Subject: 400 W servo motor with chain drive

We make drive components for builders of packaging machines. Many of them now ask for an AC servo motor with an absolute encoder and a chain sprocket, ready to run a small indexing feeder. We would build 50,000 a year on our own lines.

The motor bolts to a plate with a 50 H7 hole and four M5 threads on a 70 mm circle. Its flange may be 60 mm square. The shaft end must be 14 h6 and stand 30 mm out of the mounting face, with a 5 mm key, because we will also sell the motor with a coupling; the chain drive must therefore come off. The chain is DIN 8187 size 04, 6 mm pitch. One turn must feed 54 mm, and the chain line must lie 40 to 50 mm ahead of the mounting face.

Ratings are 400 W, 1.3 N m continuous, 3.8 N m peak and 4,500 rpm at most. The shaft end carries 245 N radially and 98 N axially, for at least 8,000 hours at rated speed. Our amplifier supplies three-phase 200 V, 2.3 A continuous and 6.9 A peak, handles overload and emergency stops, and holds a back-up battery for the encoder. We need 17-bit position, and a turn count that survives half an hour unplugged.

Motors stand side by side at 70 mm pitch. Behind the mounting face we have 140 mm, and on the cable side 50 mm from the shaft axis, loose cables apart. With its chain drive the motor may weigh 1.8 kg. The air reaches 40 °C, with dust and splashes: IP55, except at the shaft passage and the plugs.

Two limits on our side. Our die-casting dies have no side slides. Our final-assembly stations load from above only; anything else is handwork, and we can spare one person per line for that.

**Design reasoning**

**What the chain does to the shaft**

400 W at 1.3 N m means about 2,940 rpm. Feeding 54 mm a turn with a 6 mm pitch fixes nine teeth, and so a pitch diameter of 6 / sin 20° = 17.5 mm. Rated torque then pulls the chain with 1.3 / 0.00877 = 148 N, but peak torque pulls with 433 N, well over the 245 N that the shaft end must carry for 8,000 hours. The shaft has to be checked at both loads.

A smaller motor with a 3:1 reducer would have to turn at 13,500 rpm to give 4,500 at the chain. I drive directly.

**A sprocket smaller than its shaft**

The nine-tooth root diameter is 13.5 mm, so the sprocket can't be bored to 14 mm. Teeth cut on the shaft itself would rule out the coupling. The sprocket therefore sits ahead of the shaft's tip, on a keyed hub, with its teeth centred 44.75 mm from the mounting face.

The hub has a web that bears on the tip. One M4 screw clamps sprocket, hub and shaft. At 3 N m it pulls about 3 / (0.2 × 0.004) = 3,750 N, and friction between collar and hub holds 0.15 × 3,750 × 0.0086 = 4.8 N m. A lug on the sprocket enters the hub's keyway as a backup. The hub is turned from C45. The sprocket is pressed and sintered, and its neck turned; hardened teeth aren't in the model yet.

**Torque inside a 60 mm square**

The stator core is 56 mm across and 47.25 mm long, of 135 sheets of 0.35 mm electrical steel, with twelve teeth. Eight poles would suit them too, but ten raise the winding factor from 0.866 to 0.933. The price is 375 Hz at top speed, which the thin sheet suits.

Each phase has four coils of 48 turns. With an assumed 0.94 T in the gap, torque at 2.3 A is 3 × 0.933 × 192 × 0.94 × 0.0473 × 0.0178 × 3.25 = 1.38 N m. The back EMF at 4,500 rpm is then about 164 V between lines, inside the 200 V supply. Peak torque is estimated at 4.0 N m, after some saturation.

The rotor carries two rows of ten neodymium magnets on sintered cores, offset by 3° against cogging. A 0.2 mm glass wrap holds them. The rotor is 35.2 mm across in a 36 mm bore, which leaves a gap of 0.4 mm.

**Filling the slots**

The wire is 0.55 mm, so 2.3 A is 9.7 A/mm², and the slots must be well filled. A needle winding through the 2.4 mm slot mouths needs a free lane between coils, and mine are only 0.5 to 1.1 mm apart. Twelve loose teeth would wind easily, but would have to be aligned again afterwards. I lance each sheet behind its slots and leave 0.55 mm hinges. The bonded stack opens into a row, is wound in layers, closes round a mandrel and is welded along one seam.

Moulded caps and PET film insulate the teeth. A ring-shaped board joins the coils. Epoxy then buries coil ends, board and leads, and takes the pull on the leads.

**A frame from dies without slides**

A die-cast body 71 mm long would need draft: 1.5° costs 1.9 mm a side, and the four tie-screw channels would need cores 21 times as long as they are thick. An extrusion in 6063 has neither trouble. Its lobed section leaves 5 mm of radius round each mounting screw, enough for an M5 cap head.

The flange and rear bracket are die-cast in A380. Their pockets open along the axis, and their seats are turned. Four M3 screws, 78 mm long, draw the three pieces together.

The core is shrunk into the body with 0.05 to 0.15 mm of interference. Warming from 20 to 95 °C takes away about 0.05 mm, so the loosest pair keeps almost no grip. The tightest may reach 0.15 / 56 × 69,000 = 185 MPa in the wall, about yield, so the core's limits must narrow. An ear on the core, in a groove of the body, and the resin back it up.

**Bearings and a steady disc**

A 6202 in front and a 6000 behind stand 77.4 mm apart between centres. With 245 N at the sprocket, 51 mm ahead of the front bearing's centre, they carry 406 N and 161 N. Shaft bending is worst where the keyway's full width ends, 35.25 mm behind the chain line: 245 × 35.25 / 199 mm³ = 43 MPa, before any notch factor; at 433 N it is 77 MPa. A notch factor of 2.5 makes that 193 MPa, and plain C45 stands about 250 MPa in rotating bending, so the shaft takes either load.

The rear bearing holds the shaft endwise. A 3 mm steel retainer clamps its outer ring, and the front one floats against a 60 N wave washer. Thrust and spring together put 158 N on the rear bearing, an equivalent load of 0.56 × 161 + 1.55 × 158 = 335 N. With a rating of about 4.6 kN it lasts some 14,400 hours at 3,000 rpm. The front bearing lasts longer. Peaks through the chain don't shorten this: the winding's heat allows 3.8 N m for at most (1.3 / 3.8)² = 12% of the time, and at the same speed 433 N for that share wears a bearing like a steady 433 × 0.117^(1/3) = 212 N.

**Reading 131,072 steps**

A magnet and sensor on the axis would be simpler, but an error of 0.3° is about 110 steps. I use a 32 mm glass disc with its tracks at 13 mm radius. Hub play and centring can put them 0.0125 mm off the axis, or 0.055°, about 20 steps. So the resolution is 17 bits, but the accuracy is less.

The disc runs 0.2 mm from its mask, and a picked shim sets that gap. Lamp and board sit on a die-cast base, with two dowels locating the board. A ring magnet and two latches count turns on about 15 µA from the amplifier's battery. A 47 mF capacitor loses 15 µA × 3,600 s / 0.047 F = 1.15 V in an hour unplugged. Latches and capacitor aren't in the model yet.

**Keeping water out and leads in**

Sealant closes the body's two joints. A 1 mm nitrile gasket, squeezed to 0.8 mm by hard stops, closes the encoder cover. Rubber blocks grip the power leads and the encoder cable. The shaft leaves through a gap of 0.3 mm a side, without a seal. The earth lead has its own screw in the body, under the resin. Bearings, magnets, wire, disc, plugs and short screws are bought.

**Building from above**

The flange lies face down. The potted frame, the wave washer, then rotor and bracket as one unit drop onto it. This works because the front bearing, at 35 mm, passes through the stator's bore. Tie screws, encoder base, shim, disc, board and cover follow from the same side. The encoder's board plug, the label, key and chain hub, and the plugs at the cables' ends remain for the one person.

For service, four screws free the cover, and a loop of slack lets it come away before the plug is drawn. The lamp's legs plug into the board, so the board lifts off without soldering.

**Check against the brief**

- Mounting face, 54 mm feed, removable drive: met, by a 50 h7 pilot, four holes on 70 mm, 9 × 6 mm, one M4 screw.
- Shaft end: met. It stands out 30 mm, of which 27 mm are 14 h6; the pilot's height takes up the rest.
- Chain line: met, 44.75 mm, within 40 to 50.
- Length behind the face: met, 125.9 of 140 mm over the cover screws.
- Width at 70 mm pitch: met, 61 mm. Cable side: met, 40.8 of 50 mm.
- Mass: 1.54 kg estimated, to be weighed.
- Power, 1.3 N m, 4,500 rpm and current, in air of 40 °C: calculated for one motor on a 250 mm square plate, to be tested. At 70 mm pitch each has 28% of that, so a row's heat must be worked out first, as must the assumed field, which leaves both torques only 5 to 6% to spare.
- 3.8 N m peak: to be tested at the shaft. Through the chain, the shaft end meets it by calculation: it takes short pulls of 433 N, with 193 MPa at the keyway and no loss of bearing life. A steady pull must stay within 245 N, which is 2.1 N m; the continuous 1.3 N m pulls with 148 N.
- 245 N and 98 N for 8,000 hours: met by calculation, 14,400 hours for the worse bearing. Grease life is to be tested.
- 17 bits: met as resolution. Turn count: about an hour, to be tested once leakage and the latches' lowest voltage are counted.
- IP55: to be tested.
- Castings without slides: met, all open along the axis. Loading from above: met except for the hand jobs named. Whether one person keeps pace must be worked out.

The weak spots are the hot grip of the loosest core, the body's wall round the tightest, and the encoder, estimated at 80 °C with a plug and capacitor rated for 85 °C. The encoder needs parts rated hotter. An outward pull above 60 N also takes up the rear bearing's play and widens the disc gap by an estimated 0.12 mm. For 98 N the detector must be cleared for 0.32 mm, or the washer stiffened. The cover presses its gasket on a strip only about 1 mm wide beside the screws, which has to be widened. Nine teeth make the chain's speed ripple by 6%; the buyer must say if that suits.

design.py (build123d, millimetres) builds the pieces and their assembly, and ends with product, the parts list, where each made piece names the folder of its shop programs. Its other words: bodies: what moves as one, the first standing still; joins: how the copies of a body hold; joints: a tree, each at 0 in the pose drawn; flexible: thin and springy; cables: drawn only; order: each copy with the way it comes from, and how far; show: about six seconds of the product at work; stands: false if it is held, hung or bolted down; mounted: what a wall, door or bench holds; in_place: wound, tied or threaded where it sits; carries: the load of its use; yearly: how many are made in a year; spec: the ratings, loads, sizes and flows of such a product; drives: what moves each axis; tools: tool points with their payload; tolerances: datums, sizes and fits that matter, by piece. Part 1 of 2:

FILE: design.py
"""400 W AC servo motor with a 60 mm flange, keyed shaft, absolute optical encoder and a chain sprocket.

Every piece has the motor's axis as its Z, pointing to the rear, and the cable side as its +Y.
Names that end in _Z are places along the axis, measured from the mounting face.
"""
import functools
from math import cos, radians, sin, sqrt, tan

from build123d import *


# Outside
SIDE = 60
LENGTH = 124.5
FLAT = 37  # width of each lobe's flat
FLANK = 12  # lean of the lobes' flanks
LOBE_EDGE_R = 0.8
CAST_DRAFT = 1.5
CORE_DRAFT = 3
ROOT_R = 0.5
LEAD_IN = 0.5
PILOT_PLAY = 0.02
SEAT_PLAY = 0.01
SEAT_LIMITS = (-0.01, 0.01)  # of the body's two bores, the spigots in them, and the bearing seats, which so lie within H7
GLUE_PLAY = 0.06
PRESS = 0.03

# M3 screws; the short ones are ISO 7045
M3, M3_CORE, M3_CLEAR = 3, 2.5, 3.4
M3_HEAD_D, M3_HEAD_H = 5.6, 2.4
M3_THREAD_L, M3_DRILL_L = 5.5, 6.5  # blind holes
DRILL_POINT = 118
BOLT_R = 30
TIE_ANGLES = (60, 120, 240, 300)
COVER_SCREW_ANGLES = (30, 150, 210, 330)
TIE_L, COVER_SCREW_L, BASE_SCREW_L, RETAINER_SCREW_L, SHORT_SCREW_L = 78, 43, 16, 14, 6
TIE_THREAD_L, TIE_DRILL_L = 6.3, 7.2  # they stop short of the mounting face
M3_PITCH, M3_BLANK, LONG_HEAD_D, LONG_THREAD_L, LONG_KEY, LONG_KEY_DEPTH = 0.5, 2.7, 5.5, 12, 2, 1.3  # the two long screws are headed and rolled
WASHER_D, WASHER_BORE, WASHER_T = 7, 3.2, 0.5  # ISO 7089
LOCK_D, LOCK_T = 5.6, 1  # DIN 7980
DOWEL_D, DOWEL_L, DOWEL_WALL, DOWEL_SLIT, DOWEL_ANGLE = 2, 5, 0.4, 0.25, 291  # ISO 8752 spring pins
DOWEL_SEAT_L, DOWEL_HOLE_D, DOWEL_HOLE_L = DOWEL_L / 2, 2.1, 4

# Front flange: IEC 60072 style face, pilot 50 h7, four M5 on a 70 circle
FLANGE_T, FLANGE_CORNER_R = 7, 2
PILOT_D, PILOT_H, PILOT_BAND = 50, 3, 0.025
MOUNT_PCD, MOUNT_HOLE_D = 70, 5.8
FRONT_WALL = 2
SHAFT_HOLE_D = 15.6
SPIGOT_H, SPIGOT_BORE = 2, 50
FRONT_BOSS_D, FLANGE_POCKET_L, FLANGE_RIB = 40.5, 9.5, 2
FLANGE_POCKETS, POCKET_R, POCKET_FLOOR_R = 4, 1.5, 0.8

# Body
BODY_Z, BRACKET_Z = 9, 80
BODY_L = BRACKET_Z - BODY_Z
BODY_BORE, BODY_REAR_BORE, BODY_RAW_BORE = 56, 55, 54
SHRINK, CORE_LIMITS = 0.09, (-0.03, 0.05)  # the limits hold for the sheet and for the closed core; the body is warmed to 180 C to take the core, and grips it at 95 C even at the loosest
PORT_MOUTH = 2.2  # the tie screws' channels open into the bore
OUTLET_Z = 73
WINDOW_L, WINDOW_W = 15, 3.4
EARTH_Z, EARTH_ANGLE, EARTH_POCKET_W, EARTH_POCKET_L = 72.5, 150, 6, 14  # the earth lug's seat in a corner of the rear end
LUG_D, LUG_T, LUG_NECK, LUG_NECK_W, LUG_BARREL_D, LUG_BARREL_L = 5.5, 0.75, 4.2, 4, 3.3, 4.8
LABEL_L, LABEL_W, LABEL_T, LABEL_Z = 45, 25, 0.1, 42

# Stator
TEETH = 12
CORE_END_Z, SHEETS, SHEET_T = 64, 135, 0.35  # the rear face bears on the body's shoulder; sheets are counted off to the stack's height, within one
CORE_L = SHEETS * SHEET_T
CORE_Z = CORE_END_Z - CORE_L
CORE_D, CORE_BORE = BODY_BORE + SHRINK, 36
TOOTH_W, SLOT_TOP, SLOT_FLOOR, SLOT_MOUTH, SLOT_R, TIP_SLOPE = 4, 19, 25, 2.4, 0.5, 20  # top and floor are measured along the tooth's flank
FLOOR_SLOPE = 5  # the floor leans in toward the joint, where the yoke has to pass the hinge's hole
HALF_PITCH = 180 / TEETH
HINGE_W, HINGE_HOLE_W, HINGE_HOLE_L, SEAM_D, LANCE_W = 0.55, 0.5, 1.2, 2.4, 0.02  # a lanced joint behind each slot; eleven end at a hinge, the last in a weld groove
HINGE_R = CORE_D / 2 - HINGE_W - HINGE_HOLE_W / 2
SEAM_R = CORE_D / 2 - HINGE_HOLE_W + SEAM_D / 2  # the groove is as deep as a hinge's hole is wide, so that the yoke is alike at all twelve joints
EAR_W, EAR_H, EAR_PLAY, EAR_ANGLE = 1.9, 0.9, 0.3, 20  # it clocks the core in a groove of the body
PEG_R, PEG_HOLE_D, PEG_D, PEG_L = 26.3, 1.3, 1.2, 2
LINER_T, LINER_PAST, LINER_PLAY = 0.25, 0.6, 0.1
LINER_L = CORE_L + 2 * LINER_PAST
INSULATOR_D, INSULATOR_W, INSULATOR_H, INSULATOR_DRAFT = 54.6, 10, 4.5, 0.5
PAD_T, PAD_EDGE_R, CHEEK_X, CHEEK_T, CHEEK_W = 1.2, 0.4, 18.7, 1, 8
CHEEK_Z = LINER_PAST + LINER_PLAY  # both cheeks reach over the liners' ends
PIP_D, PIP_H = 1.6, 0.7
PIN_R, PIN_ANGLE, PIN_D, PIN_L, PIN_DEPTH = 25.9, 5, 0.8, 5, 2.6
PIN_Z = CORE_END_Z + INSULATOR_H - PIN_DEPTH
TURNS, WIRE_D = 48, 0.55  # 0.59 over the enamel, laid in six layers; a lined half slot has room for 50
COIL_GAP, COIL_CORNER = 0.5, 2  # between neighbours, once the wound core is closed
COIL_ROWS = ((19.3, 2.9), (22, 3.4), (24.3, 3.4))  # radius, and height of the end turns there
RESIN_BORE, RESIN_H, POTTING_Z = 36.7, 5.3, 76
RING_BOARD_D, RING_BOARD_BORE, RING_BOARD_T = 54.4, 36.6, 1.2
RING_BOARD_Z = CORE_END_Z + INSULATOR_H + PIP_H
PIN_HOLE_D, LEAD_HOLE_D, LEAD_PAD_R = 1, 1.3, 20.5
LEAD_ANGLES = {phase: 2 * HALF_PITCH * k - PIN_ANGLE for k, phase in enumerate("UVW")}

# Bearings: bore, outside, width
FRONT_BEARING, REAR_BEARING = (15, 35, 11), (10, 26, 8)  # 6202 and 6000, sealed, with C3 clearance
RING_SHARE, SHIELD_DEPTH, RACE_DEPTH, RACE_PLAY = 0.32, 0.3, 0.4, 0.05
WAVE_D, WAVE_BORE, WAVE_T, WAVE_H = 34.6, 29, 0.4, 1.7  # working height; free it is 3 high, and presses with 60 N
WAVE_Z = FRONT_WALL - PILOT_H
FRONT_BEARING_Z = WAVE_Z + WAVE_H
RETAINER_GAP = 0.4  # the rear bearing stands proud of its seat, so that the retainer clamps its outer ring and not the bracket
REAR_SEAT_L = REAR_BEARING[2] - RETAINER_GAP
REAR_BEARING_Z = BRACKET_Z - RETAINER_GAP
SHIM_Z = BRACKET_Z + REAR_SEAT_L

# Shaft: end 14 h6 x 30 with a DIN 6885 key
SHAFT_OUT, SHAFT_D, SHAFT_PLAY, SHAFT_BAND = 30, 14, 0.01, 0.011
KEY_W, KEY_L, KEY_DEPTH, KEY_HUB_DEPTH, KEY_FROM_TIP, KEY_CHAMFER = 5, 20, 3, 2.3, 3, 0.3
KEY_Z = KEY_FROM_TIP + KEY_L / 2 - SHAFT_OUT
M4, M4_PITCH, M4_CORE, M4_CLEAR = 4, 0.7, 3.3, 4.5
END_THREAD_L, END_DRILL_L = 15, 17.5
JOURNAL_OVER = 0.004  # the middle of k5
COLLAR_D, ROTOR_SEAT_D, NECK_D, STUB_D = 19, 16, 13, 8
STUB_END_Z, STUB_THREAD_L, STUB_DRILL_L = 100, 7, 8.5
STUB_PLAY = 0.003  # the middle of h5; the stub centres the disc hub by its H6 bore
RELIEF_W, RELIEF_DEPTH, EDGE = 1.1, 0.2, 0.3

# Rotor
POLES, ROWS, SKEW = 10, 2, 3
ROTOR_Z, ROW_L = 16.5, 24
ROTOR_END_Z = ROTOR_Z + ROWS * ROW_L
ROTOR_CORE_D, ROTOR_RIB_W, ROTOR_RIB_H = 29, 1, 0.6
MAGNET_T, MAGNET_EDGE_T, MAGNET_PLAY = 2.9, 2.4, 0.05
WRAP_T = 0.2
BALANCE_D, BALANCE_BORE, BALANCE_T, BALANCE_HOLE_D, BALANCE_PCD = 32, 16.1, 1.5, 2.5, 24

# Rear bracket
BRACKET_T = 4
BASE_Z = 90  # the encoder's seat
SEAT_SHOULDER_D = 22
REAR_HUB_D, REAR_HUB_H = 47.2, BASE_Z - BRACKET_Z
REAR_BOSS_D, REAR_RIM_BORE, SPOKE_W, SPOKES = 32, 41.5, 6.5, 6
BASE_PILOT_D, BASE_PILOT_H = 46, 2
RETAINER_SCREW_R, RETAINER_ANGLES = 16.5, (30, 150, 270)
BASE_SCREW_R, BASE_ANGLES = 20, (90, 210, 330)
TIE_BORE_D, TIE_BORE_L = 5.8, 2.5
STOP_D = 5.5  # hard stops that set the gasket's squeeze
RETAINER_D, RETAINER_BORE, RETAINER_LOBE_D, RETAINER_ROOT_R, RETAINER_T = 34, 20, 9, 3, 3

# Encoder
BASE_D, BASE_TOP_D, BASE_BORE, BASE_LIP_H = 51.2, 46.6, 43.5, 1.5  # its cone leads the cover's columns in, and its foot centres them within 0.35
BASE_ROOM_H, BASE_FLOOR_T, BASE_HOLE_D, BASE_BOSS_D = 8, 2.5, 15, 7
BASE_H = BASE_ROOM_H + BASE_FLOOR_T
POST_R, POST_D, POST_ANGLES = 20, 6.2, (60, 180, 300)
GUIDE_ANGLES, GUIDE_POST_D, GUIDE_D, GUIDE_L, GUIDE_PLAY, GUIDE_SLOT_L = (30, 240), 5.5, 2.5, 8, 0.05, 3.1  # ISO 2338 dowels locate the board, by a hole and a slot
GUIDE_HOLE_D, GUIDE_HOLE_L, GUIDE_DRILL_D, GUIDE_DRILL_L = 2.48, GUIDE_L / 2, 2.3, 5
TRACK_R = 13
LAMP_D, LAMP_L, LAMP_LENS_H, LAMP_RIM_D, LAMP_RIM_T = 4.7, 5, 1.2, 5.4, 0.5
LAMP_HOLE_D, LAMP_BOSS_D, LAMP_BOSS_H = 4.8, 7.5, 2.5
LEG_W, LEG_PITCH, LEG_R, LEG_DROP, LEG_WINDOW_D, LEG_HOLE_D = 0.5, 2.54, 19.3, 2.5, 4.3, 0.7
SOCKET_H, SOCKET_DEPTH, SOCKET_TAIL_L, SOCKET_MOUTH_D, LEG_IN = 4.2, 3.6, 2.6, 1.4, 3
DISC_Z, DISC_D, DISC_BORE, DISC_T, DISC_GAP = 106, 32, 12, 1, 0.2
DISC_PLAY = 0.2  # room to centre the tracks on the hub's bore, within 0.005, before the cement sets
TURN_MAGNET_D, TURN_MAGNET_T, TURN_SENSOR_R = 16, 1.5, 11
DISC_HUB_D, DISC_SEAT_D, DISC_SEAT_T, DISC_HUB_WEB, DISC_HUB_RECESS_D = 13, 20, 2, 2.5, 6.5
SHIM_D, SHIM_T = 14, 0.5  # DIN 988; picked from 0.1 to 1 to set the disc's gap
DISC_HUB_Z = SHIM_Z + SHIM_T
DISC_HUB_L = DISC_Z + DISC_T + TURN_MAGNET_T - DISC_HUB_Z
DISC_HUB_BORE_L = STUB_END_Z + 2 * LEAD_IN - DISC_HUB_Z
DISC_SCREW_L = 8
MASK_W, MASK_T, DETECTOR_W, DETECTOR_T = 5, 0.5, 6, 1.8
BOARD_Z = DISC_Z + DISC_T + DISC_GAP + MASK_T + DETECTOR_T
BOARD_D, BOARD_T, BOARD_HOLE_D, BOARD_CORNER_R = 48, 1.6, 3.2, 1
BOARD_CLEAR = 3  # to the cover's columns
HEADER_W, HEADER_L, HEADER_H, HEADER_WALL, HEADER_MOUTH_Y = 15.9, 6, 5.5, 0.5, 7.3  # JST PH, six ways
CONTACTS, CONTACT_PITCH, MATE_W, MATE_IN, MATE_OUT = 6, 2, 13.8, 4.5, 2.4

# Gasket and cover
GASKET_Z, GASKET_GAP, GASKET_T = BRACKET_Z + BRACKET_T, 0.8, 1
GASKET_BORE, GASKET_INSET, GASKET_NOTCH_W = 48.2, 0.1, 5.7
COVER_Z = GASKET_Z + GASKET_GAP
COVER_L = LENGTH - COVER_Z
COVER_W, COVER_WALL, COVER_DRAFT, COVER_EDGE_R = 61, 2, 0.7, 0.5
RIM_L, RIM_STEP = 3.2, 0.4
STEP_X, STEP_Y, STEP_DEPTH, STEP_R = 22, 9.5, 2.5, 3
COLUMN_D, COLUMN_HOLE_D = 8, 3.9
BLOCK_Z, BLOCK_SLOPE, BLOCK_W, BLOCK_TOP, BLOCK_DRAFT = 105.5, 2.5, 25, 37, 3
CABLE_Z, CABLE_D = 117, 7.5
CABLE_SLOT_W, CABLE_SLOT_FLOOR = 9.5, 27.3
BUSH_Z, BUSH_W, BUSH_LOW, BUSH_HIGH = 109.8, 20, 29.8, 34.8
BUSH_COLLAR_D, BUSH_COLLAR_H, BUSH_BORE, GRIP = 9, 1, 7, 0.2
TIE_W, TIE_T, TIE_HEAD, TIE_Y = 2.5, 1, (5, 4.7, 3.6), 24.9

# Power outlet and leads
OUTLET_L, OUTLET_W, OUTLET_H, OUTLET_STEP, OUTLET_EDGE_R = 20, 10, 10, 0.8, 0.5
OUTLET_NECK_L, BARB_OUT, BARB_W, BARB_H = 3.3, 0.7, 2, 1.2
LEAD_D, LEAD_PITCH, SLEEVE_D, CORE_WIRE_D = 1.8, 3, 7.5, 1
LOOP_AT, LOOP_R, LOOP_SLEEVE_D, CORE_BEND_R = (-7, 3), 10.5, 4.5, 4  # the encoder cores' slack

HUB_D, HUB_Z, HUB_L = 22.5, -38, 34
HUB_WEB, HUB_WEB_BORE = -HUB_Z - SHAFT_OUT, 11  # the web bears on the shaft's tip
SPROCKET_TEETH, CHAIN_PITCH, ROLLER_D, SPROCKET_D, SPROCKET_T = 9, 6, 4, 19, 2.5
SPROCKET_COLLAR_T, SPROCKET_CHAMFER, SPROCKET_NECK_D, SPROCKET_NECK_L = 2.5, 1, 10.5, 3  # the neck clears the chain's plates and pins
SPROCKET_BOSS_D, SPROCKET_BOSS_H = 8, 1
SPROCKET_PLAY, SPROCKET_LAND = 0.1, 0.2
TOOTH_BEVEL_H, TOOTH_BEVEL = 1.5, 0.7  # the tips are narrowed to enter the chain
SPROCKET_SPIGOT_L = HUB_WEB - 1  # it stops short of the shaft, so that the end screw clamps collar and hub
SPROCKET_L = SPROCKET_COLLAR_T + SPROCKET_NECK_L + SPROCKET_T + SPROCKET_BOSS_H
END_SCREW_L, END_HEAD_D, END_HEAD_H, END_KEY = 25, 5.5, 4, 2.5  # small-head socket screw
END_WASHER_D, END_WASHER_BORE, END_WASHER_T = 8, 4.3, 0.5  # ISO 7092

PLUG_W, PLUG_L, PLUG_WAYS, PLUG_PITCH, PLUG_CAVITY = 13, 19, 3, 4.14, 3.2
LATCH_W, LATCH_RIB_T, LATCH_RIB_H, LATCH_RIB_L, LATCH_RIB_PITCH = 4, 1, 1.5, 8, 7
CLAMP_W, CLAMP_L, CLAMP_NECK_W, CLAMP_EAR_W, CLAMP_EAR_L, CLAMP_EAR_H = 17, 21, 13, 20, 7, 9
CLAMP_SCREW_D, CLAMP_SCREW_L, CLAMP_SCREW_PITCH, CLAMP_HEAD_D, CLAMP_HEAD_H = 2, 6, 14, 4, 1.6
PLUG_AT, PLUG_TURN = (-63.5, 141), 34
POWER_PLUG_W, POWER_PLUG_L, SILO_W, SILO_PITCH = 9.6, 10, 3.6, 4.2
POWER_PLUG_AT, POWER_PLUG_TURN = (10, 235), -90

UP = (Align.CENTER, Align.CENTER, Align.MIN)
DOWN = (Align.CENTER, Align.CENTER, Align.MAX)


def polar(radius, angle):
    return radius * cos(radians(angle)), radius * sin(radians(angle))


TIES = [polar(BOLT_R, a) for a in TIE_ANGLES]
COVER_SCREWS = [polar(BOLT_R, a) for a in COVER_SCREW_ANGLES]
DOWEL = polar(BOLT_R, DOWEL_ANGLE)
MOUNTS = [polar(MOUNT_PCD / 2, 45 + 90 * k) for k in range(4)]
RETAINER_SCREWS = [polar(RETAINER_SCREW_R, a) for a in RETAINER_ANGLES]
BASE_SCREWS = [polar(BASE_SCREW_R, a) for a in BASE_ANGLES]
POSTS = [polar(POST_R, a) for a in POST_ANGLES]
GUIDES = [polar(POST_R, a) for a in GUIDE_ANGLES]
GUIDE_SLOT_ANGLE = sum(GUIDE_ANGLES) / 2 - 90
EARTH = polar(BOLT_R, EARTH_ANGLE)
EARTH_POCKET = (EARTH[0] + (EARTH_POCKET_L - EARTH_POCKET_W) / 2, EARTH[1])  # it opens into the bore
SLOT_ANGLES = [HALF_PITCH * (2 * k + 1) for k in range(TEETH)]
PINS = [polar(PIN_R, 2 * HALF_PITCH * k + side * PIN_ANGLE) for k in range(TEETH) for side in (-1, 1)]
LEAD_PADS = {phase: polar(LEAD_PAD_R, a) for phase, a in LEAD_ANGLES.items()}
LEGS = [(LEG_R, side * LEG_PITCH / 2) for side in (-1, 1)]
LEAD_X = {name: LEAD_PITCH * (k - 1.5) for k, name in enumerate(("earth", "W", "V", "U"))}
ON_PAD = {phase: (*pad, RING_BOARD_Z + RING_BOARD_T + LEAD_D / 2 + GLUE_PLAY) for phase, pad in LEAD_PADS.items()}
LEAD_LANES = {  # the end of each arc
    "earth": [(EARTH[0] + LUG_NECK + LUG_BARREL_L, EARTH[1], EARTH_Z + LUG_BARREL_D / 2)],
    "W": [(*polar(19.5, 77), OUTLET_Z), ON_PAD["W"]],
    "V": [(*polar(21.3, 73), OUTLET_Z), (*polar(22, 57), OUTLET_Z), ON_PAD["V"]],
    "U": [(*polar(23.2, 67), OUTLET_Z), (*polar(24.1, 29), OUTLET_Z), ON_PAD["U"]],
}


def lobed(round_d=SIDE, width=SIDE, height=SIDE, flat=FLAT, edge_r=LOBE_EDGE_R):
    """The housing's section: a round with four flat lobes, whose corners leave room for the mounting screws."""
    lean = tan(radians(FLANK))

    def root(out):
        a, b, c = 1 + lean**2, flat / 2 * lean - out, out**2 + (flat / 2) ** 2 - (round_d / 2) ** 2
        run = (-b - sqrt(b * b - a * c)) / a
        return out - run, flat / 2 + run * lean

    side_root, top_root = root(width / 2), root(height / 2)[::-1]
    with BuildSketch() as section:
        with BuildLine():
            Polyline((width / 2, 0), (width / 2, flat / 2), side_root)
            RadiusArc(side_root, top_root, -round_d / 2)
            Polyline(top_root, (flat / 2, height / 2), (0, height / 2))
            mirror(about=Plane.YZ)
            mirror(about=Plane.XZ)
        make_face()
        fillet(section.vertices().filter_by(lambda v: min(abs(abs(v.X) - flat / 2), abs(abs(v.Y) - flat / 2)) < 1e-6), edge_r)
    return section.sketch


def ring(outside, bore):
    with BuildSketch() as sketch:
        Circle(outside / 2)
        Circle(bore / 2, mode=Mode.SUBTRACT)
    return sketch.sketch


def half_section(points):
    """A closed outline of (radius, z) points, to be revolved about Z."""
    with BuildSketch(Plane.XZ) as sketch:
        Polygon(*points, align=None)
    return sketch.sketch


def blind_hole(d, depth, drill_d, drill_depth):
    """A tapped hole that runs down from z = 0 and ends in its drill's point."""
    point = drill_d / 2 / tan(radians(DRILL_POINT / 2))
    with BuildPart() as hole:
        revolve(half_section([(0, 0), (d / 2, 0), (d / 2, -depth), (drill_d / 2, -depth), (drill_d / 2, -drill_depth), (0, -drill_depth - point)]), Axis.Z)
    return hole.part


def drilled(d, depth):
    return blind_hole(d, depth / 2, d, depth)


def pockets(outside, bore, count, rib, start):
    """Ring sectors between radial ribs."""
    with BuildSketch() as sketch:
        add(ring(outside, bore))
        with PolarLocations(outside / 4, count, start):
            Rectangle(outside / 2 + 2, rib, mode=Mode.SUBTRACT)
        fillet(sketch.vertices(), POCKET_R)
    return sketch.sketch


def circles(part, d, z):
    return part.edges().filter_by(GeomType.CIRCLE).filter_by(lambda e: abs(e.radius - d / 2) < 1e-4 and abs(e.arc_center.Z - z) < 1e-4 and abs(e.normal().Z) > 0.99)


def level_edges(part, z):
    return part.edges().filter_by(lambda e: all(abs((e @ t).Z - z) < 1e-4 for t in (0, 0.5, 1)))


# Housing


def flange_body():
    """The flange with its cast pockets, before its seats and holes are cut."""
    top = BODY_Z + SPIGOT_H
    with BuildPart() as flange:
        with BuildSketch(Plane.XY.offset(FLANGE_T)):
            RectangleRounded(SIDE, SIDE, FLANGE_CORNER_R)
        extrude(amount=-FLANGE_T, taper=CAST_DRAFT)
        extrude(Pos(0, 0, FLANGE_T) * lobed(), amount=BODY_Z - FLANGE_T)
        Cylinder((PILOT_D - SEAT_PLAY) / 2, PILOT_H, align=DOWN)
        with Locations((0, 0, BODY_Z)):
            Cylinder((BODY_BORE - PILOT_PLAY) / 2, SPIGOT_H, align=UP)
        extrude(Pos(0, 0, top) * pockets(SPIGOT_BORE, FRONT_BOSS_D, FLANGE_POCKETS, FLANGE_RIB, 0), amount=-FLANGE_POCKET_L, taper=CORE_DRAFT, mode=Mode.SUBTRACT)
        fillet(level_edges(flange, top - FLANGE_POCKET_L), POCKET_FLOOR_R)
    return flange.part


def make_front_flange():
    top, seat_d = BODY_Z + SPIGOT_H, FRONT_BEARING[1] + SEAT_PLAY
    with BuildPart() as flange:
        add(flange_body())
        with Locations((0, 0, top)):
            Hole(seat_d / 2, top - WAVE_Z)
        Hole(SHAFT_HOLE_D / 2)
        chamfer(circles(flange, PILOT_D - SEAT_PLAY, -PILOT_H) + circles(flange, BODY_BORE - PILOT_PLAY, top) + circles(flange, seat_d, top), LEAD_IN)
        with Locations(*MOUNTS):
            Hole(MOUNT_HOLE_D / 2)
        with Locations(*[(x, y, BODY_Z) for x, y in TIES]):
            add(blind_hole(M3, TIE_THREAD_L, M3_CORE, TIE_DRILL_L), mode=Mode.SUBTRACT)
        with Locations((*DOWEL, BODY_Z)):
            add(drilled(DOWEL_D, DOWEL_SEAT_L), mode=Mode.SUBTRACT)
    return flange.part


def body_section(bore):
    """The extrusion, with the tie screws' channels and the stator's groove."""
    with BuildSketch() as section:
        add(lobed())
        Circle(bore / 2, mode=Mode.SUBTRACT)
        for angle in TIE_ANGLES:
            with Locations(Location((*polar(BOLT_R, angle), 0), angle)):
                Circle(M3_CLEAR / 2, mode=Mode.SUBTRACT)
                Rectangle(BOLT_R / 2, PORT_MOUTH, align=(Align.MAX, Align.CENTER), mode=Mode.SUBTRACT)
        with PolarLocations(BODY_BORE / 2 - EAR_H, 1, EAR_ANGLE):
            RectangleRounded(4 * EAR_H + 2 * EAR_PLAY, EAR_W + EAR_PLAY, ROOT_R, mode=Mode.SUBTRACT)
    return section.sketch


def make_body():
    shoulder = CORE_END_Z - BODY_Z
    front, rear = BODY_BORE / 2, BODY_REAR_BORE / 2
    bore = [(0, 0), (front + EDGE, 0), (front, EDGE), (front, shoulder), (rear, shoulder), (rear, BODY_L - EDGE), (rear + EDGE, BODY_L), (0, BODY_L)]
    with BuildPart() as body:
        extrude(body_section(BODY_RAW_BORE), amount=BODY_L)
        revolve(half_section(bore), Axis.Z, mode=Mode.SUBTRACT)
        with BuildSketch(Plane.XZ.offset(-SIDE / 2)):
            with Locations((0, OUTLET_Z - BODY_Z)):
                SlotOverall(WINDOW_L, WINDOW_W)
        extrude(amount=SIDE / 4, mode=Mode.SUBTRACT)
        with BuildSketch(Plane.XY.offset(BODY_L)):
            with Locations(EARTH_POCKET):
                SlotOverall(EARTH_POCKET_L, EARTH_POCKET_W)
        extrude(amount=EARTH_Z - BRACKET_Z, mode=Mode.SUBTRACT)
        with Locations((*EARTH, EARTH_Z - BODY_Z)):
            add(blind_hole(M3, M3_THREAD_L, M3_CORE, M3_DRILL_L), mode=Mode.SUBTRACT)
        with Locations(Location((*DOWEL, 0), (180, 0, 0)), (*DOWEL, BODY_L)):
            add(drilled(DOWEL_HOLE_D, DOWEL_HOLE_L), mode=Mode.SUBTRACT)
    return body.part


def bracket_body():
    """The rear bracket with its cast hub and bosses, before its seats and holes are cut."""
    with BuildPart() as bracket:
        extrude(lobed(), amount=BRACKET_T, taper=CAST_DRAFT)
        spigot = (BODY_REAR_BORE - PILOT_PLAY) / 2
        revolve(half_section([(SPIGOT_BORE / 2, 0), (spigot, 0), (spigot, -SPIGOT_H), (SPIGOT_BORE / 2 + EDGE, -SPIGOT_H)]), Axis.Z)
        with BuildSketch(Plane.XY.offset(BRACKET_T)):
            Circle(REAR_HUB_D / 2)
        extrude(amount=REAR_HUB_H - BRACKET_T, taper=2 * CAST_DRAFT)
        extrude(Pos(0, 0, REAR_HUB_H) * pockets(REAR_RIM_BORE, REAR_BOSS_D, SPOKES, SPOKE_W, RETAINER_ANGLES[0]), amount=BRACKET_T - REAR_HUB_H, taper=CORE_DRAFT + 1, mode=Mode.SUBTRACT)
        fillet(level_edges(bracket, BRACKET_T).filter_by(lambda e: (e @ 0.5 - Vector(0, 0, BRACKET_T)).length < REAR_RIM_BORE / 2), POCKET_FLOOR_R)
        fillet(circles(bracket, REAR_HUB_D, BRACKET_T) + circles(bracket, SPIGOT_BORE, 0), ROOT_R)
        with BuildSketch(Plane.XY.offset(BRACKET_T)):
            with Locations(*COVER_SCREWS):
                Circle(STOP_D / 2)
        extrude(amount=GASKET_GAP, taper=CORE_DRAFT)
    return bracket.part


def make_rear_bracket():
    """Its seat opens toward the rotor, so that it slides over the bearing that is pressed on the shaft."""
    seat_d, pilot_d = REAR_BEARING[1] + SEAT_PLAY, BASE_PILOT_D - PILOT_PLAY
    with BuildPart() as bracket:
        add(bracket_body())
        extrude(Pos(0, 0, REAR_HUB_H) * ring(SIDE, pilot_d), amount=-BASE_PILOT_H, mode=Mode.SUBTRACT)
        Cylinder(seat_d / 2, REAR_SEAT_L, align=UP, mode=Mode.SUBTRACT)
        Hole(SEAT_SHOULDER_D / 2)
        chamfer(circles(bracket, BODY_REAR_BORE - PILOT_PLAY, -SPIGOT_H) + circles(bracket, seat_d, 0), LEAD_IN)
        chamfer(circles(bracket, pilot_d, REAR_HUB_H), EDGE)
        with Locations(*[(x, y, BRACKET_T) for x, y in TIES]):
            CounterBoreHole(M3_CLEAR / 2, TIE_BORE_D / 2, TIE_BORE_L)
        with Locations(*COVER_SCREWS):
            Hole(M3 / 2)
        with Locations(*RETAINER_SCREWS):
            Hole(M3_CLEAR / 2)
        with Locations(Location((*DOWEL, 0), (180, 0, 0))):
            add(drilled(DOWEL_D, DOWEL_SEAT_L), mode=Mode.SUBTRACT)
        with Locations(*[(x, y, REAR_HUB_H) for x, y in BASE_SCREWS]):
            add(blind_hole(M3, M3_THREAD_L + 1, M3_CORE, M3_DRILL_L + 1), mode=Mode.SUBTRACT)
    return bracket.part


def long_screw(length):
    with BuildPart() as screw:
        Cylinder(LONG_HEAD_D / 2, M3_HEAD_H, align=UP)
        fillet(circles(screw, LONG_HEAD_D, M3_HEAD_H), M3_HEAD_H / 2)
        Cylinder(M3_BLANK / 2, length, align=DOWN)
        with Locations((0, 0, -length)):
            Cylinder(M3 / 2, LONG_THREAD_L, align=UP)
        chamfer(circles(screw, M3, -length), EDGE)
        with BuildSketch(Plane.XY.offset(M3_HEAD_H)):
            RegularPolygon(LONG_KEY / 2, 6, major_radius=False)
        extrude(amount=-LONG_KEY_DEPTH, mode=Mode.SUBTRACT)
    return screw.part


def make_tie_screw():
    return long_screw(TIE_L)


def make_cover_screw():
    return long_screw(COVER_SCREW_L)


def make_bearing_retainer():
    """A stiff clamp plate on the rotor's side of the bearing; its screws, at 0.5 N m, draw the outer ring against the bracket's shoulder."""
    with BuildPart() as retainer:
        with BuildSketch() as outline:
            Circle(RETAINER_D / 2)
            with Locations(*RETAINER_SCREWS):
                Circle(RETAINER_LOBE_D / 2)
            fillet(outline.vertices().filter_by(lambda v: abs(v.Y) > 1e-6), RETAINER_ROOT_R)
            Circle(RETAINER_BORE / 2, mode=Mode.SUBTRACT)
        extrude(amount=RETAINER_T)
        with Locations(*RETAINER_SCREWS):
            Hole(M3 / 2)
    return retainer.part


def make_power_outlet():
    """Z points away from the motor here; the neck fills the body's window and its barbs catch inside the bore."""
    catch = SIDE / 2 - sqrt((BODY_REAR_BORE / 2) ** 2 - (WINDOW_L / 2 + BARB_OUT) ** 2) - GRIP / 2
    with BuildPart() as outlet:
        with BuildSketch():
            RectangleRounded(OUTLET_L, OUTLET_W, OUTLET_STEP + OUTLET_EDGE_R)
        extrude(amount=OUTLET_H)
        with BuildSketch(Plane.XY.offset(OUTLET_H)):
            RectangleRounded(OUTLET_L - 2 * OUTLET_STEP, OUTLET_W - 2 * OUTLET_STEP, OUTLET_STEP)
        extrude(amount=OUTLET_STEP)
        fillet(level_edges(outlet, OUTLET_H + OUTLET_STEP), OUTLET_EDGE_R)
        with BuildSketch():
            SlotOverall(WINDOW_L + GRIP, WINDOW_W + GRIP)
        extrude(amount=-OUTLET_NECK_L)
        with BuildSketch(Plane.XZ):
            tip = WINDOW_L / 2 + BARB_OUT
            Polygon((tip - BARB_W - EDGE, 0), (tip - BARB_W - EDGE, -catch - BARB_H), (WINDOW_L / 2 - EDGE, -catch - BARB_H), (tip, -catch - EDGE), (tip, -catch), (tip - BARB_W / 2, -catch), (tip - BARB_W / 2, 0), align=None)
            mirror(about=Plane.YZ)
        extrude(amount=BARB_W / 2, both=True)
        with Locations(*[(x, 0) for x in LEAD_X.values()]):
            Hole((LEAD_D - GRIP) / 2)
    return outlet.part


def make_cover_gasket():
    with BuildPart() as gasket:
        with BuildSketch():
            add(lobed(*[size - 2 * GASKET_INSET for size in (SIDE, SIDE, SIDE, FLAT)]))
            Circle(GASKET_BORE / 2, mode=Mode.SUBTRACT)
            for angle in COVER_SCREW_ANGLES:
                with Locations(Location((*polar(BOLT_R + GASKET_NOTCH_W, angle), 0), angle)):
                    SlotCenterToCenter(2 * GASKET_NOTCH_W, GASKET_NOTCH_W, mode=Mode.SUBTRACT)
        extrude(amount=GASKET_T)
    return gasket.part


def cover_room(wall=COVER_WALL):
    """The cover's hollow, less the screw columns and the seats of the screw steps."""
    with BuildPart() as room:
        with BuildSketch() as mouth:
            add(lobed(SIDE - 2 * (RIM_STEP + wall), COVER_W - 2 * (RIM_STEP + wall), SIDE - 2 * wall, FLAT - 2 * (RIM_STEP + wall), POCKET_R))
            for x, y in COVER_SCREWS:
                with Locations((x * (1 + COLUMN_D / abs(x)), y * (1 + COLUMN_D / abs(y)))):
                    RectangleRounded(3 * COLUMN_D, 3 * COLUMN_D, COLUMN_D / 2, mode=Mode.SUBTRACT)
        extrude(amount=COVER_L - wall, taper=COVER_DRAFT)
        extrude(Pos(0, 0, COVER_L - STEP_DEPTH - wall) * screw_steps(wall), amount=STEP_DEPTH + wall, taper=-COVER_DRAFT, mode=Mode.SUBTRACT)
        fillet(level_edges(room, COVER_L - wall), ROOT_R)
    return room.part


def screw_steps(grown=0):
    with BuildSketch() as steps:
        with GridLocations(2 * STEP_X + SIDE / 2, 2 * STEP_Y + SIDE / 2, 2, 2):
            RectangleRounded(SIDE / 2 + 2 * grown, SIDE / 2 + 2 * grown, STEP_R + grown)
    return steps.sketch


def bush_room(grown=0, past=0):
    """The pocket in the outlet block, open to the rear, and the cable's slot through its roof and floor; z = 0 is the cover's mouth."""
    cable, end = CABLE_Z - COVER_Z, COVER_L + past
    with BuildPart() as room:
        with BuildSketch(Plane.XY.offset(BUSH_Z - COVER_Z)):
            with Locations((0, (BUSH_LOW + BUSH_HIGH) / 2)):
                RectangleRounded(BUSH_W + grown, BUSH_HIGH - BUSH_LOW + grown, LOBE_EDGE_R)
        extrude(amount=end - BUSH_Z + COVER_Z, taper=-COVER_DRAFT)
        with BuildSketch(Plane.XZ.offset(-CABLE_SLOT_FLOOR)):
            half = (CABLE_SLOT_W + grown) / 2
            flare = half + (end - cable) * tan(radians(COVER_DRAFT))
            with BuildLine():
                Polyline((half, cable), (flare, end), (-flare, end), (-half, cable))
                ThreePointArc((-half, cable), (0, cable - half), (half, cable))
            make_face()
        extrude(amount=CABLE_SLOT_FLOOR - BLOCK_TOP - past)
    return room.part


def cover_skin():
    """The cover's outside, with its rim, screw steps and outlet block."""
    root = SIDE / 2 - 1
    front, lean = BLOCK_Z - COVER_Z, (BLOCK_TOP - root) * tan(radians(BLOCK_DRAFT))
    with BuildPart() as block:
        with BuildSketch(Plane.XZ.offset(-root)):
            with Locations((0, front)):
                Rectangle(BLOCK_W, COVER_L - front, align=(Align.CENTER, Align.MIN))
        with BuildSketch(Plane.XZ.offset(-BLOCK_TOP)):
            with Locations((0, front + BLOCK_SLOPE)):
                Rectangle(BLOCK_W - 2 * lean, COVER_L - front - BLOCK_SLOPE, align=(Align.CENTER, Align.MIN))
        loft(ruled=True)
        fillet(block.edges().filter_by(lambda e: e.center().Y > root + 1 and e.center().Z < COVER_L - 1), LOBE_EDGE_R)
    with BuildPart() as skin:
        extrude(lobed(SIDE - 2 * RIM_STEP, COVER_W - 2 * RIM_STEP, SIDE, FLAT - 2 * RIM_STEP, LOBE_EDGE_R + COVER_EDGE_R), amount=COVER_L, taper=COVER_DRAFT)
        extrude(lobed(SIDE, COVER_W), amount=RIM_L, taper=COVER_DRAFT)
        add(block.part)
        extrude(Pos(0, 0, COVER_L - STEP_DEPTH) * screw_steps(), amount=STEP_DEPTH + 1, taper=-COVER_DRAFT, mode=Mode.SUBTRACT)
    return skin.part


def make_encoder_cover():
    column = COVER_L - STEP_DEPTH
    with BuildPart() as screw_hole:  # two pins meet halfway
        revolve(half_section([(0, 0), (COLUMN_HOLE_D / 2, 0), (M3_CLEAR / 2, column / 2), (COLUMN_HOLE_D / 2, column), (0, column)]), Axis.Z)
    with BuildPart() as cover:
        add(cover_skin())
        add(cover_room(), mode=Mode.SUBTRACT)
        add(bush_room(past=1), mode=Mode.SUBTRACT)
        with Locations(*COVER_SCREWS):
            add(screw_hole.part, mode=Mode.SUBTRACT)
    return cover.part


def make_encoder_bush():
    """It shares the cover's origin, and is a little fuller than the pocket that it is bonded into."""
    with BuildPart() as bush:
        add(bush_room(GRIP))
        with BuildSketch(Plane.XZ.offset(-BLOCK_TOP)):
            with Locations((0, CABLE_Z - COVER_Z)):
                Circle(BUSH_COLLAR_D / 2)
        extrude(amount=-BUSH_COLLAR_H)
        with Locations(Plane.XZ.offset(-BLOCK_TOP) * Pos(0, CABLE_Z - COVER_Z)):
            Hole(BUSH_BORE / 2)
    return bush.part


# Stator: a jointed core. The stack is opened about its hinges into a straight row of teeth, wound in layers, closed round a mandrel and laser welded along its seam.


def slot_corners(inset=0, edge=0):
    """One side of a winding slot that lies along X: from y = edge along the tooth's tip, its flank and the slot's floor, back to y = edge."""
    top = SLOT_TOP + inset / cos(radians(TIP_SLOPE)) - inset * tan(radians(TIP_SLOPE))
    bottom = SLOT_FLOOR - inset / cos(radians(FLOOR_SLOPE)) - inset * tan(radians(FLOOR_SLOPE))
    tip, floor = (Vector(x, TOOTH_W / 2 + inset).rotate(Axis.Z, -HALF_PITCH) for x in (top, bottom))
    tip_end, floor_end = ((root.X + (edge - root.Y) * tan(radians(lean)), edge) for root, lean in ((tip, HALF_PITCH - TIP_SLOPE), (floor, HALF_PITCH - FLOOR_SLOPE)))
    return [tip_end, (tip.X, tip.Y), (floor.X, floor.Y), floor_end]


def half_slot(inset=0, edge=0):
    with BuildSketch() as slot:
        Polygon(*slot_corners(inset, edge), align=None)
        fillet(slot.vertices().sort_by(Axis.Y)[:2], SLOT_R - inset)
    return slot.sketch


def lamination_rim():
    with BuildSketch() as rim:
        Circle(CORE_D / 2)
        with PolarLocations(CORE_D / 2, 1, EAR_ANGLE):
            RectangleRounded(2 * EAR_H, EAR_W, EDGE)
    return rim.sketch


def make_lamination():
    with BuildSketch() as slot:
        add(half_slot())
        mirror(about=Plane.XZ)
        with Locations((CORE_BORE / 2, 0)):
            Rectangle(SLOT_MOUTH, SLOT_MOUTH)
            Rectangle(HINGE_R - CORE_BORE / 2, LANCE_W, align=(Align.MIN, Align.CENTER))
    with BuildPart() as sheet:
        with BuildSketch():
            add(lamination_rim())
            Circle(CORE_BORE / 2, mode=Mode.SUBTRACT)
            with PolarLocations(0, TEETH, HALF_PITCH):
                add(slot.sketch, mode=Mode.SUBTRACT)
            with Locations(*[Location((*polar(HINGE_R, angle), 0), angle) for angle in SLOT_ANGLES[:-1]]):
                SlotOverall(HINGE_HOLE_L, HINGE_HOLE_W, rotation=90, mode=Mode.SUBTRACT)
            with PolarLocations(SEAM_R, 1, SLOT_ANGLES[-1]):
                Circle(SEAM_D / 2, mode=Mode.SUBTRACT)
                Rectangle(SEAM_D, LANCE_W, align=(Align.MAX, Align.CENTER), mode=Mode.SUBTRACT)
            with PolarLocations(PEG_R, TEETH):
                Circle(PEG_HOLE_D / 2, mode=Mode.SUBTRACT)
        extrude(amount=SHEET_T)
    return sheet.part


def make_slot_liner():
    """Film for one side of a tooth; the two in a slot part when the core is opened."""
    with BuildPart() as liner:
        with BuildSketch():
            add(half_slot(0, -LINER_PLAY))
            add(half_slot(LINER_T), mode=Mode.SUBTRACT)
        extrude(amount=LINER_L)
    return liner.part


@functools.cache
def make_end_insulator():
    """The cap of the tooth on +X: a rounded pad for the wire, between two cheeks; the outer one carries the pins and the board."""
    inner, outer = CHEEK_X - CHEEK_T / 2, INSULATOR_D / 2
    with BuildPart() as insulator:
        with Locations((inner + EDGE, 0)):
            Box(outer - inner - 2 * EDGE, TOOTH_W, PAD_T, align=(Align.MIN, Align.CENTER, Align.MIN))
        fillet(level_edges(insulator, PAD_T).filter_by(Axis.X), PAD_EDGE_R)
        with BuildSketch(Plane.XY.offset(CHEEK_Z)) as cheeks:
            with Locations((SLOT_FLOOR - LINER_T, 0)):
                Rectangle(outer, INSULATOR_W, align=(Align.MIN, Align.CENTER))
            Circle(outer, mode=Mode.INTERSECT)
            fillet(cheeks.vertices().filter_by(lambda v: abs(v.Y) > 1), ROOT_R)
            with Locations((CHEEK_X, 0)):
                SlotOverall(CHEEK_W, CHEEK_T, rotation=90)
        extrude(amount=INSULATOR_H - CHEEK_Z, taper=INSULATOR_DRAFT)
        with Locations((PIN_R, 0, INSULATOR_H)):
            Cylinder(PIP_D / 2, PIP_H, align=UP)
        with BuildSketch():
            with Locations((PEG_R, 0)):
                Circle(PEG_D / 2)
        extrude(amount=-PEG_L, taper=CAST_DRAFT)
        with Locations(*[(x, y, INSULATOR_H) for x, y in PINS[:2]]):
            Hole((PIN_D + GLUE_PLAY) / 2, PIN_DEPTH)
    return insulator.part


@functools.cache
def make_coil():
    """The winding of the tooth on +X, with z = 0 at the core's middle; both ends are wrapped round their pins."""
    inner = TOOTH_W / 2 + LINER_T
    with BuildPart() as coil:
        for radius, end_turns in COIL_ROWS:
            half = min(radius * tan(radians(HALF_PITCH)) - COIL_GAP / 2, inner + end_turns + EDGE)
            with BuildSketch(Plane.YZ.offset(radius)):
                RectangleRounded(2 * half, CORE_L + 2 * (PAD_T + end_turns), half - COIL_CORNER)
        loft(ruled=True)
        Box(SIDE, 2 * inner, CORE_L + 2 * PAD_T, mode=Mode.SUBTRACT)
        with BuildSketch(Plane.XY.offset(CORE_L / 2 + INSULATOR_H)):
            for side in (-1, 1):
                start, pin = Vector(COIL_ROWS[1][0] + 1, side * COIL_CORNER / 2), Vector(polar(PIN_R, side * PIN_ANGLE))
                SlotCenterPoint((start + pin) / 2, pin, WIRE_D)
                with Locations(pin):
                    Circle(PIN_D / 2 + WIRE_D)
                    Circle(PIN_D / 2, mode=Mode.SUBTRACT)
        extrude(amount=WIRE_D)
    return coil.part


def make_terminal_pin():
    with BuildPart() as pin:
        Cylinder(PIN_D / 2, PIN_L, align=UP)
    return pin.part


def make_front_encapsulation():
    """The resin over the front coil ends; z = 0 is the core's face."""
    # Both pours meet in the slots, where no resin is drawn
    with BuildPart() as resin:
        extrude(Pos(0, 0, PAD_T) * ring(BODY_BORE, RESIN_BORE), amount=RESIN_H - PAD_T)
        with PolarLocations(0, TEETH):
            add(make_end_insulator(), mode=Mode.SUBTRACT)
            add(Location((0, 0, -CORE_L / 2), (180, 0, 0)) * make_coil(), mode=Mode.SUBTRACT)
    return resin.part


@functools.cache
def lead_way(name):
    """A lead's way through the rear resin, from the outlet's neck to its pad or lug."""
    with BuildLine() as way:
        end, ahead = Vector(LEAD_X[name], SIDE / 2 - OUTLET_NECK_L, OUTLET_Z), Vector(0, -1, 0)
        for point in LEAD_LANES[name]:
            arc = TangentArc(end, point, tangent=ahead)
            end, ahead = arc @ 1, arc % 1
    return way.wire()


def make_rear_encapsulation():
    """It buries coil ends, pins, board, earth lug, all four leads and the outlet's barbs: it insulates the live parts from the body, seals the window and takes the pull on the leads."""
    with BuildPart() as resin:
        extrude(Pos(0, 0, CORE_END_Z + PAD_T) * ring(BODY_REAR_BORE, RESIN_BORE), amount=POTTING_Z - CORE_END_Z - PAD_T)
        with PolarLocations(0, TEETH):
            add(Pos(0, 0, CORE_END_Z) * make_end_insulator(), mode=Mode.SUBTRACT)
            add(Pos(0, 0, CORE_Z + CORE_L / 2) * make_coil(), mode=Mode.SUBTRACT)
        with Locations(*[(x, y, PIN_Z) for x, y in PINS]):
            add(make_terminal_pin(), mode=Mode.SUBTRACT)
        extrude(Pos(0, 0, RING_BOARD_Z) * ring(RING_BOARD_D, RING_BOARD_BORE), amount=RING_BOARD_T, mode=Mode.SUBTRACT)
        add(Location((0, SIDE / 2, OUTLET_Z), (-90, 0, 0)) * make_power_outlet(), mode=Mode.SUBTRACT)
        with Locations((*EARTH, EARTH_Z)):  # the resin in the earth screw's pocket is not drawn
            add(make_lug(), mode=Mode.SUBTRACT)
            Cylinder(EARTH_POCKET_W / 2, BRACKET_Z - EARTH_Z, align=UP, mode=Mode.SUBTRACT)
        with BuildSketch(Plane.YZ.offset(EARTH[0] + LUG_NECK)):
            with Locations((EARTH[1], EARTH_Z + LUG_BARREL_D / 2)):
                Circle((LEAD_D + GLUE_PLAY) / 2)
        extrude(amount=LUG_BARREL_L + LEAD_IN, mode=Mode.SUBTRACT)
        for name in LEAD_X:
            way = lead_way(name)
            with BuildSketch(Plane(way @ 0, z_dir=way % 0)):
                Circle((LEAD_D + GLUE_PLAY) / 2)
            sweep(path=way, mode=Mode.SUBTRACT)
        add(resin.solids().sort_by(SortBy.VOLUME)[-1], mode=Mode.REPLACE)  # it doesn't reach into the filled holes
    return resin.part


def make_connection_board():
    with BuildPart() as board:
        with BuildSketch():
            add(ring(RING_BOARD_D, RING_BOARD_BORE))
            with Locations(*PINS):
                Circle(PIN_HOLE_D / 2, mode=Mode.SUBTRACT)
            with Locations(*LEAD_PADS.values()):
                Circle(LEAD_HOLE_D / 2, mode=Mode.SUBTRACT)
        extrude(amount=RING_BOARD_T)
    return board.part


# Rotor

SHAFT_STEPS = [  # diameter, from, to
    (SHAFT_D - SHAFT_PLAY, -SHAFT_OUT, -PILOT_H),
    (FRONT_BEARING[0] + JOURNAL_OVER, -PILOT_H, FRONT_BEARING_Z + FRONT_BEARING[2]),
    (COLLAR_D, FRONT_BEARING_Z + FRONT_BEARING[2], ROTOR_Z - BALANCE_T),
    (ROTOR_SEAT_D + PRESS, ROTOR_Z - BALANCE_T, ROTOR_END_Z + BALANCE_T + 1),
    (NECK_D, ROTOR_END_Z + BALANCE_T + 1, REAR_BEARING_Z),
    (REAR_BEARING[0] + JOURNAL_OVER, REAR_BEARING_Z, SHIM_Z - EDGE),
    (STUB_D - STUB_PLAY, SHIM_Z - EDGE, STUB_END_Z),
]
SHAFT_RELIEFS = [  # journal's diameter, and where its grinding relief begins
    (SHAFT_STEPS[1][0], SHAFT_STEPS[1][2] - RELIEF_W),
    (SHAFT_STEPS[3][0], SHAFT_STEPS[3][1]),
    (SHAFT_STEPS[5][0], SHAFT_STEPS[5][1]),
]
KEY_FLOOR = SHAFT_D / 2 - KEY_DEPTH


def make_shaft():
    with BuildPart() as shaft:
        revolve(half_section([(0, -SHAFT_OUT), *[(d / 2, z) for d, *ends in SHAFT_STEPS for z in ends], (0, STUB_END_Z)]), Axis.Z)
        for k, (d, front, rear) in enumerate(SHAFT_STEPS):
            if d != COLLAR_D:
                chamfer(circles(shaft, d, front if k < 2 else rear), EDGE if k in (1, 4) else LEAD_IN)
        for d, z in SHAFT_RELIEFS:
            extrude(Pos(0, 0, z) * ring(d + 1, d - 2 * RELIEF_DEPTH), amount=RELIEF_W, mode=Mode.SUBTRACT)
        with BuildSketch(Plane.XZ.offset(-KEY_FLOOR)):
            with Locations((0, KEY_Z)):
                SlotOverall(KEY_L, KEY_W, rotation=90)
        extrude(amount=-KEY_W, mode=Mode.SUBTRACT)
        with Locations(Location((0, 0, -SHAFT_OUT), (180, 0, 0))):
            add(blind_hole(M4, END_THREAD_L, M4_CORE, END_DRILL_L), mode=Mode.SUBTRACT)
            CounterSinkHole(M4 / 2, M4 / 2 + EDGE, 1, 60)
        with Locations((0, 0, STUB_END_Z)):
            add(blind_hole(M3, STUB_THREAD_L, M3_CORE, STUB_DRILL_L), mode=Mode.SUBTRACT)
            CounterSinkHole(M3 / 2, M3 / 2 + EDGE, 1, 60)
    return shaft.part


def rotor_core_section():
    with BuildSketch() as section:
        Circle(ROTOR_CORE_D / 2)
        with PolarLocations(ROTOR_CORE_D / 2, POLES, 180 / POLES):
            RectangleRounded(2 * ROTOR_RIB_H, ROTOR_RIB_W, EDGE)
    return section.sketch


def make_rotor_core():
    with BuildPart() as core:
        extrude(rotor_core_section(), amount=ROW_L)
        Hole(ROTOR_SEAT_D / 2)
        chamfer(circles(core, ROTOR_SEAT_D, 0), EDGE)
    return core.part

def make_magnet():
    """A crowned arc on +X, between two ribs of the core."""
    seat, gap = ROTOR_CORE_D / 2 + MAGNET_PLAY, ROTOR_RIB_W / 2 + MAGNET_PLAY
    low, high = (Vector(sqrt(seat**2 - gap**2) + rise, -gap).rotate(Axis.Z, 180 / POLES) for rise in (0, MAGNET_EDGE_T))
    with BuildPart() as magnet:
        with BuildSketch():
            with BuildLine():
                ThreePointArc((low.X, -low.Y), (seat, 0), low)
                Line(low, high)
                ThreePointArc(high, (ROTOR_CORE_D / 2 + MAGNET_T, 0), (high.X, -high.Y))
                Line((high.X, -high.Y), (low.X, -low.Y))
            make_face()
        extrude(amount=ROW_L - 2 * MAGNET_PLAY)
    return magnet.part


def make_magnet_wrap():
    """Yarn over the crowns; its epoxy fills the valleys between them."""
    magnet = make_magnet()
    with BuildPart() as wrap:
        extrude(ring(ROTOR_CORE_D + 2 * (MAGNET_T + WRAP_T), ROTOR_CORE_D + 2 * (MAGNET_EDGE_T - WRAP_T)), amount=ROWS * ROW_L - 2 * MAGNET_PLAY)
        for row in range(ROWS):
            with Locations((0, 0, row * ROW_L)):
                with PolarLocations(0, POLES, row * SKEW):
                    add(magnet, mode=Mode.SUBTRACT)
    return wrap.part


def make_balance_ring():
    with BuildPart() as balance:
        extrude(ring(BALANCE_D, BALANCE_BORE), amount=BALANCE_T)
        with PolarLocations(BALANCE_PCD / 2, POLES):  # they take the balancing putty
            Hole(BALANCE_HOLE_D / 2)
    return balance.part


def make_hub():
    with BuildPart() as hub:
        Cylinder(HUB_D / 2, HUB_L, align=UP)
        with Locations((0, 0, HUB_L)):
            CounterBoreHole(HUB_WEB_BORE / 2, SHAFT_D / 2, HUB_L - HUB_WEB)
        chamfer(level_edges(hub, 0) + level_edges(hub, HUB_L), EDGE)
        with BuildSketch():
            Rectangle(SHAFT_D / 2 + KEY_HUB_DEPTH, KEY_W, align=(Align.MIN, Align.CENTER))
        extrude(amount=HUB_L, mode=Mode.SUBTRACT)
    return hub.part


def sprocket_section():
    seat_r, flank_r = 0.505 * ROLLER_D, 0.12 * ROLLER_D * (SPROCKET_TEETH + 2)
    with BuildSketch() as gap:
        with BuildLine():
            seat = CenterArc((0, 0), seat_r, 120, 120)
            flank = JernArc(seat @ 0, -(seat % 0), flank_r, 26)
            other = JernArc(seat @ 1, seat % 1, flank_r, -26)
            Polyline(flank @ 1, (ROLLER_D, 0), other @ 1)
        make_face()
    with BuildSketch() as section:
        Circle(SPROCKET_D / 2)
        with PolarLocations(CHAIN_PITCH / 2 / sin(radians(180 / SPROCKET_TEETH)), SPROCKET_TEETH, 180 / SPROCKET_TEETH):
            add(gap.sketch, mode=Mode.SUBTRACT)
    return section.sketch


def sprocket_spigot():
    """It fits the bore of the hub's web, and its lug, which backs up the clamped collar, the hub's keyway."""
    with BuildSketch() as section:
        Circle((HUB_WEB_BORE - SPROCKET_PLAY) / 2)
        RectangleRounded(SHAFT_D / 2 + KEY_HUB_DEPTH - 2 * SPROCKET_PLAY, KEY_W - SPROCKET_PLAY, 2 * ROOT_R, align=(Align.MIN, Align.CENTER))
    return section.sketch


def sprocket_nose():
    """The spigot's lead-in, which stands on a land for the punch."""
    with BuildPart() as nose:
        with BuildSketch(Plane.XY.offset(SPROCKET_SPIGOT_L - LEAD_IN)):
            offset(sprocket_spigot(), -SPROCKET_LAND, kind=Kind.INTERSECTION)
        extrude(amount=LEAD_IN, taper=30)
    return nose.part


def make_sprocket():
    """z = 0 is the face that bears on the hub."""
    rear = -SPROCKET_COLLAR_T - SPROCKET_NECK_L
    tip, front = SPROCKET_D / 2, rear - SPROCKET_T
    with BuildPart() as sprocket:
        extrude(Pos(0, 0, rear) * sprocket_section(), amount=-SPROCKET_T)
        for face, inward in ((front, 1), (rear, -1)):
            revolve(half_section([(tip - TOOTH_BEVEL_H, face), (tip + TOOTH_BEVEL_H / 2, face), (tip + TOOTH_BEVEL_H / 2, face + 1.5 * inward * TOOTH_BEVEL)][::inward]), Axis.Z, mode=Mode.SUBTRACT)
        Cylinder(SPROCKET_NECK_D / 2, -rear, align=DOWN)
        Cylinder(HUB_D / 2, SPROCKET_COLLAR_T, align=DOWN)
        chamfer(circles(sprocket, HUB_D, -SPROCKET_COLLAR_T), SPROCKET_CHAMFER)
        extrude(sprocket_spigot(), amount=SPROCKET_SPIGOT_L - LEAD_IN)
        add(sprocket_nose())
        Cylinder(SPROCKET_BOSS_D / 2, SPROCKET_L, align=DOWN)
        Hole(M4_CLEAR / 2)
    return sprocket.part


# Encoder


def base_body():
    """The encoder base as cast; z = 0 is the face that stands on the bracket."""
    inner = BASE_ROOM_H * tan(radians(CORE_DRAFT))
    with BuildPart() as base:
        revolve(half_section([(BASE_BORE / 2, 0), (BASE_BORE / 2, -BASE_LIP_H), (BASE_D / 2, -BASE_LIP_H), (BASE_D / 2, 0), (BASE_TOP_D / 2, BASE_H), (0, BASE_H), (0, BASE_ROOM_H), (BASE_BORE / 2 - inner, BASE_ROOM_H)]), Axis.Z)
        fillet(circles(base, BASE_BORE - 2 * inner, BASE_ROOM_H), POCKET_FLOOR_R)
        with BuildSketch(Plane.XY.offset(BASE_ROOM_H)):
            with Locations(*BASE_SCREWS):
                Circle(BASE_BOSS_D / 2)
        extrude(amount=-BASE_ROOM_H, taper=CORE_DRAFT)
        with BuildSketch(Plane.XY.offset(BASE_H)):
            with Locations(*POSTS):
                Circle(POST_D / 2)
            with Locations(*GUIDES):
                Circle(GUIDE_POST_D / 2)
        extrude(amount=BOARD_Z - BASE_Z - BASE_H, taper=2)
        with BuildSketch(Plane.XY.offset(BASE_H)):
            with Locations((TRACK_R, 0)):
                Circle(LAMP_BOSS_D / 2)
        extrude(amount=LAMP_BOSS_H, taper=CORE_DRAFT)
        fillet([edge for d in (LAMP_BOSS_D, POST_D, GUIDE_POST_D) for edge in circles(base, d, BASE_H)], ROOT_R)
    return base.part


def make_encoder_base():
    with BuildPart() as base:
        add(base_body())
        Cylinder(BASE_PILOT_D / 2, BASE_LIP_H, align=DOWN, mode=Mode.SUBTRACT)
        chamfer(circles(base, BASE_PILOT_D, -BASE_LIP_H), EDGE)
        Hole(BASE_HOLE_D / 2)
        with Locations(*BASE_SCREWS):
            Hole(M3_CLEAR / 2)
        with Locations((TRACK_R, 0)):
            Hole(LAMP_HOLE_D / 2)
        with Locations((LEG_R, 0)):
            Hole(LEG_WINDOW_D / 2)
        with Locations(*[(x, y, BOARD_Z - BASE_Z) for x, y in POSTS]):
            add(blind_hole(M3, M3_THREAD_L, M3_CORE, M3_DRILL_L), mode=Mode.SUBTRACT)
        with Locations(*[(x, y, BOARD_Z - BASE_Z) for x, y in GUIDES]):
            add(blind_hole(GUIDE_HOLE_D, GUIDE_HOLE_L, GUIDE_DRILL_D, GUIDE_DRILL_L), mode=Mode.SUBTRACT)
    return base.part


def make_disc_hub():
    """z = 0 bears, through the shim, on the rear bearing's inner ring."""
    seat, floor, spigot = DISC_Z - DISC_HUB_Z, DISC_HUB_BORE_L + DISC_HUB_WEB, (DISC_BORE - DISC_PLAY) / 2
    outline = [(STUB_D / 2, 0), (DISC_HUB_D / 2, 0), (DISC_HUB_D / 2, seat - DISC_SEAT_T), (DISC_SEAT_D / 2, seat - DISC_SEAT_T), (DISC_SEAT_D / 2, seat), (spigot, seat), (spigot, DISC_HUB_L),
               (DISC_HUB_RECESS_D / 2, DISC_HUB_L), (DISC_HUB_RECESS_D / 2, floor), (M3_CLEAR / 2, floor), (M3_CLEAR / 2, DISC_HUB_BORE_L), (STUB_D / 2, DISC_HUB_BORE_L)]
    with BuildPart() as hub:
        revolve(half_section(outline), Axis.Z)
        chamfer(circles(hub, STUB_D, 0) + circles(hub, 2 * spigot, DISC_HUB_L), EDGE)
    return hub.part
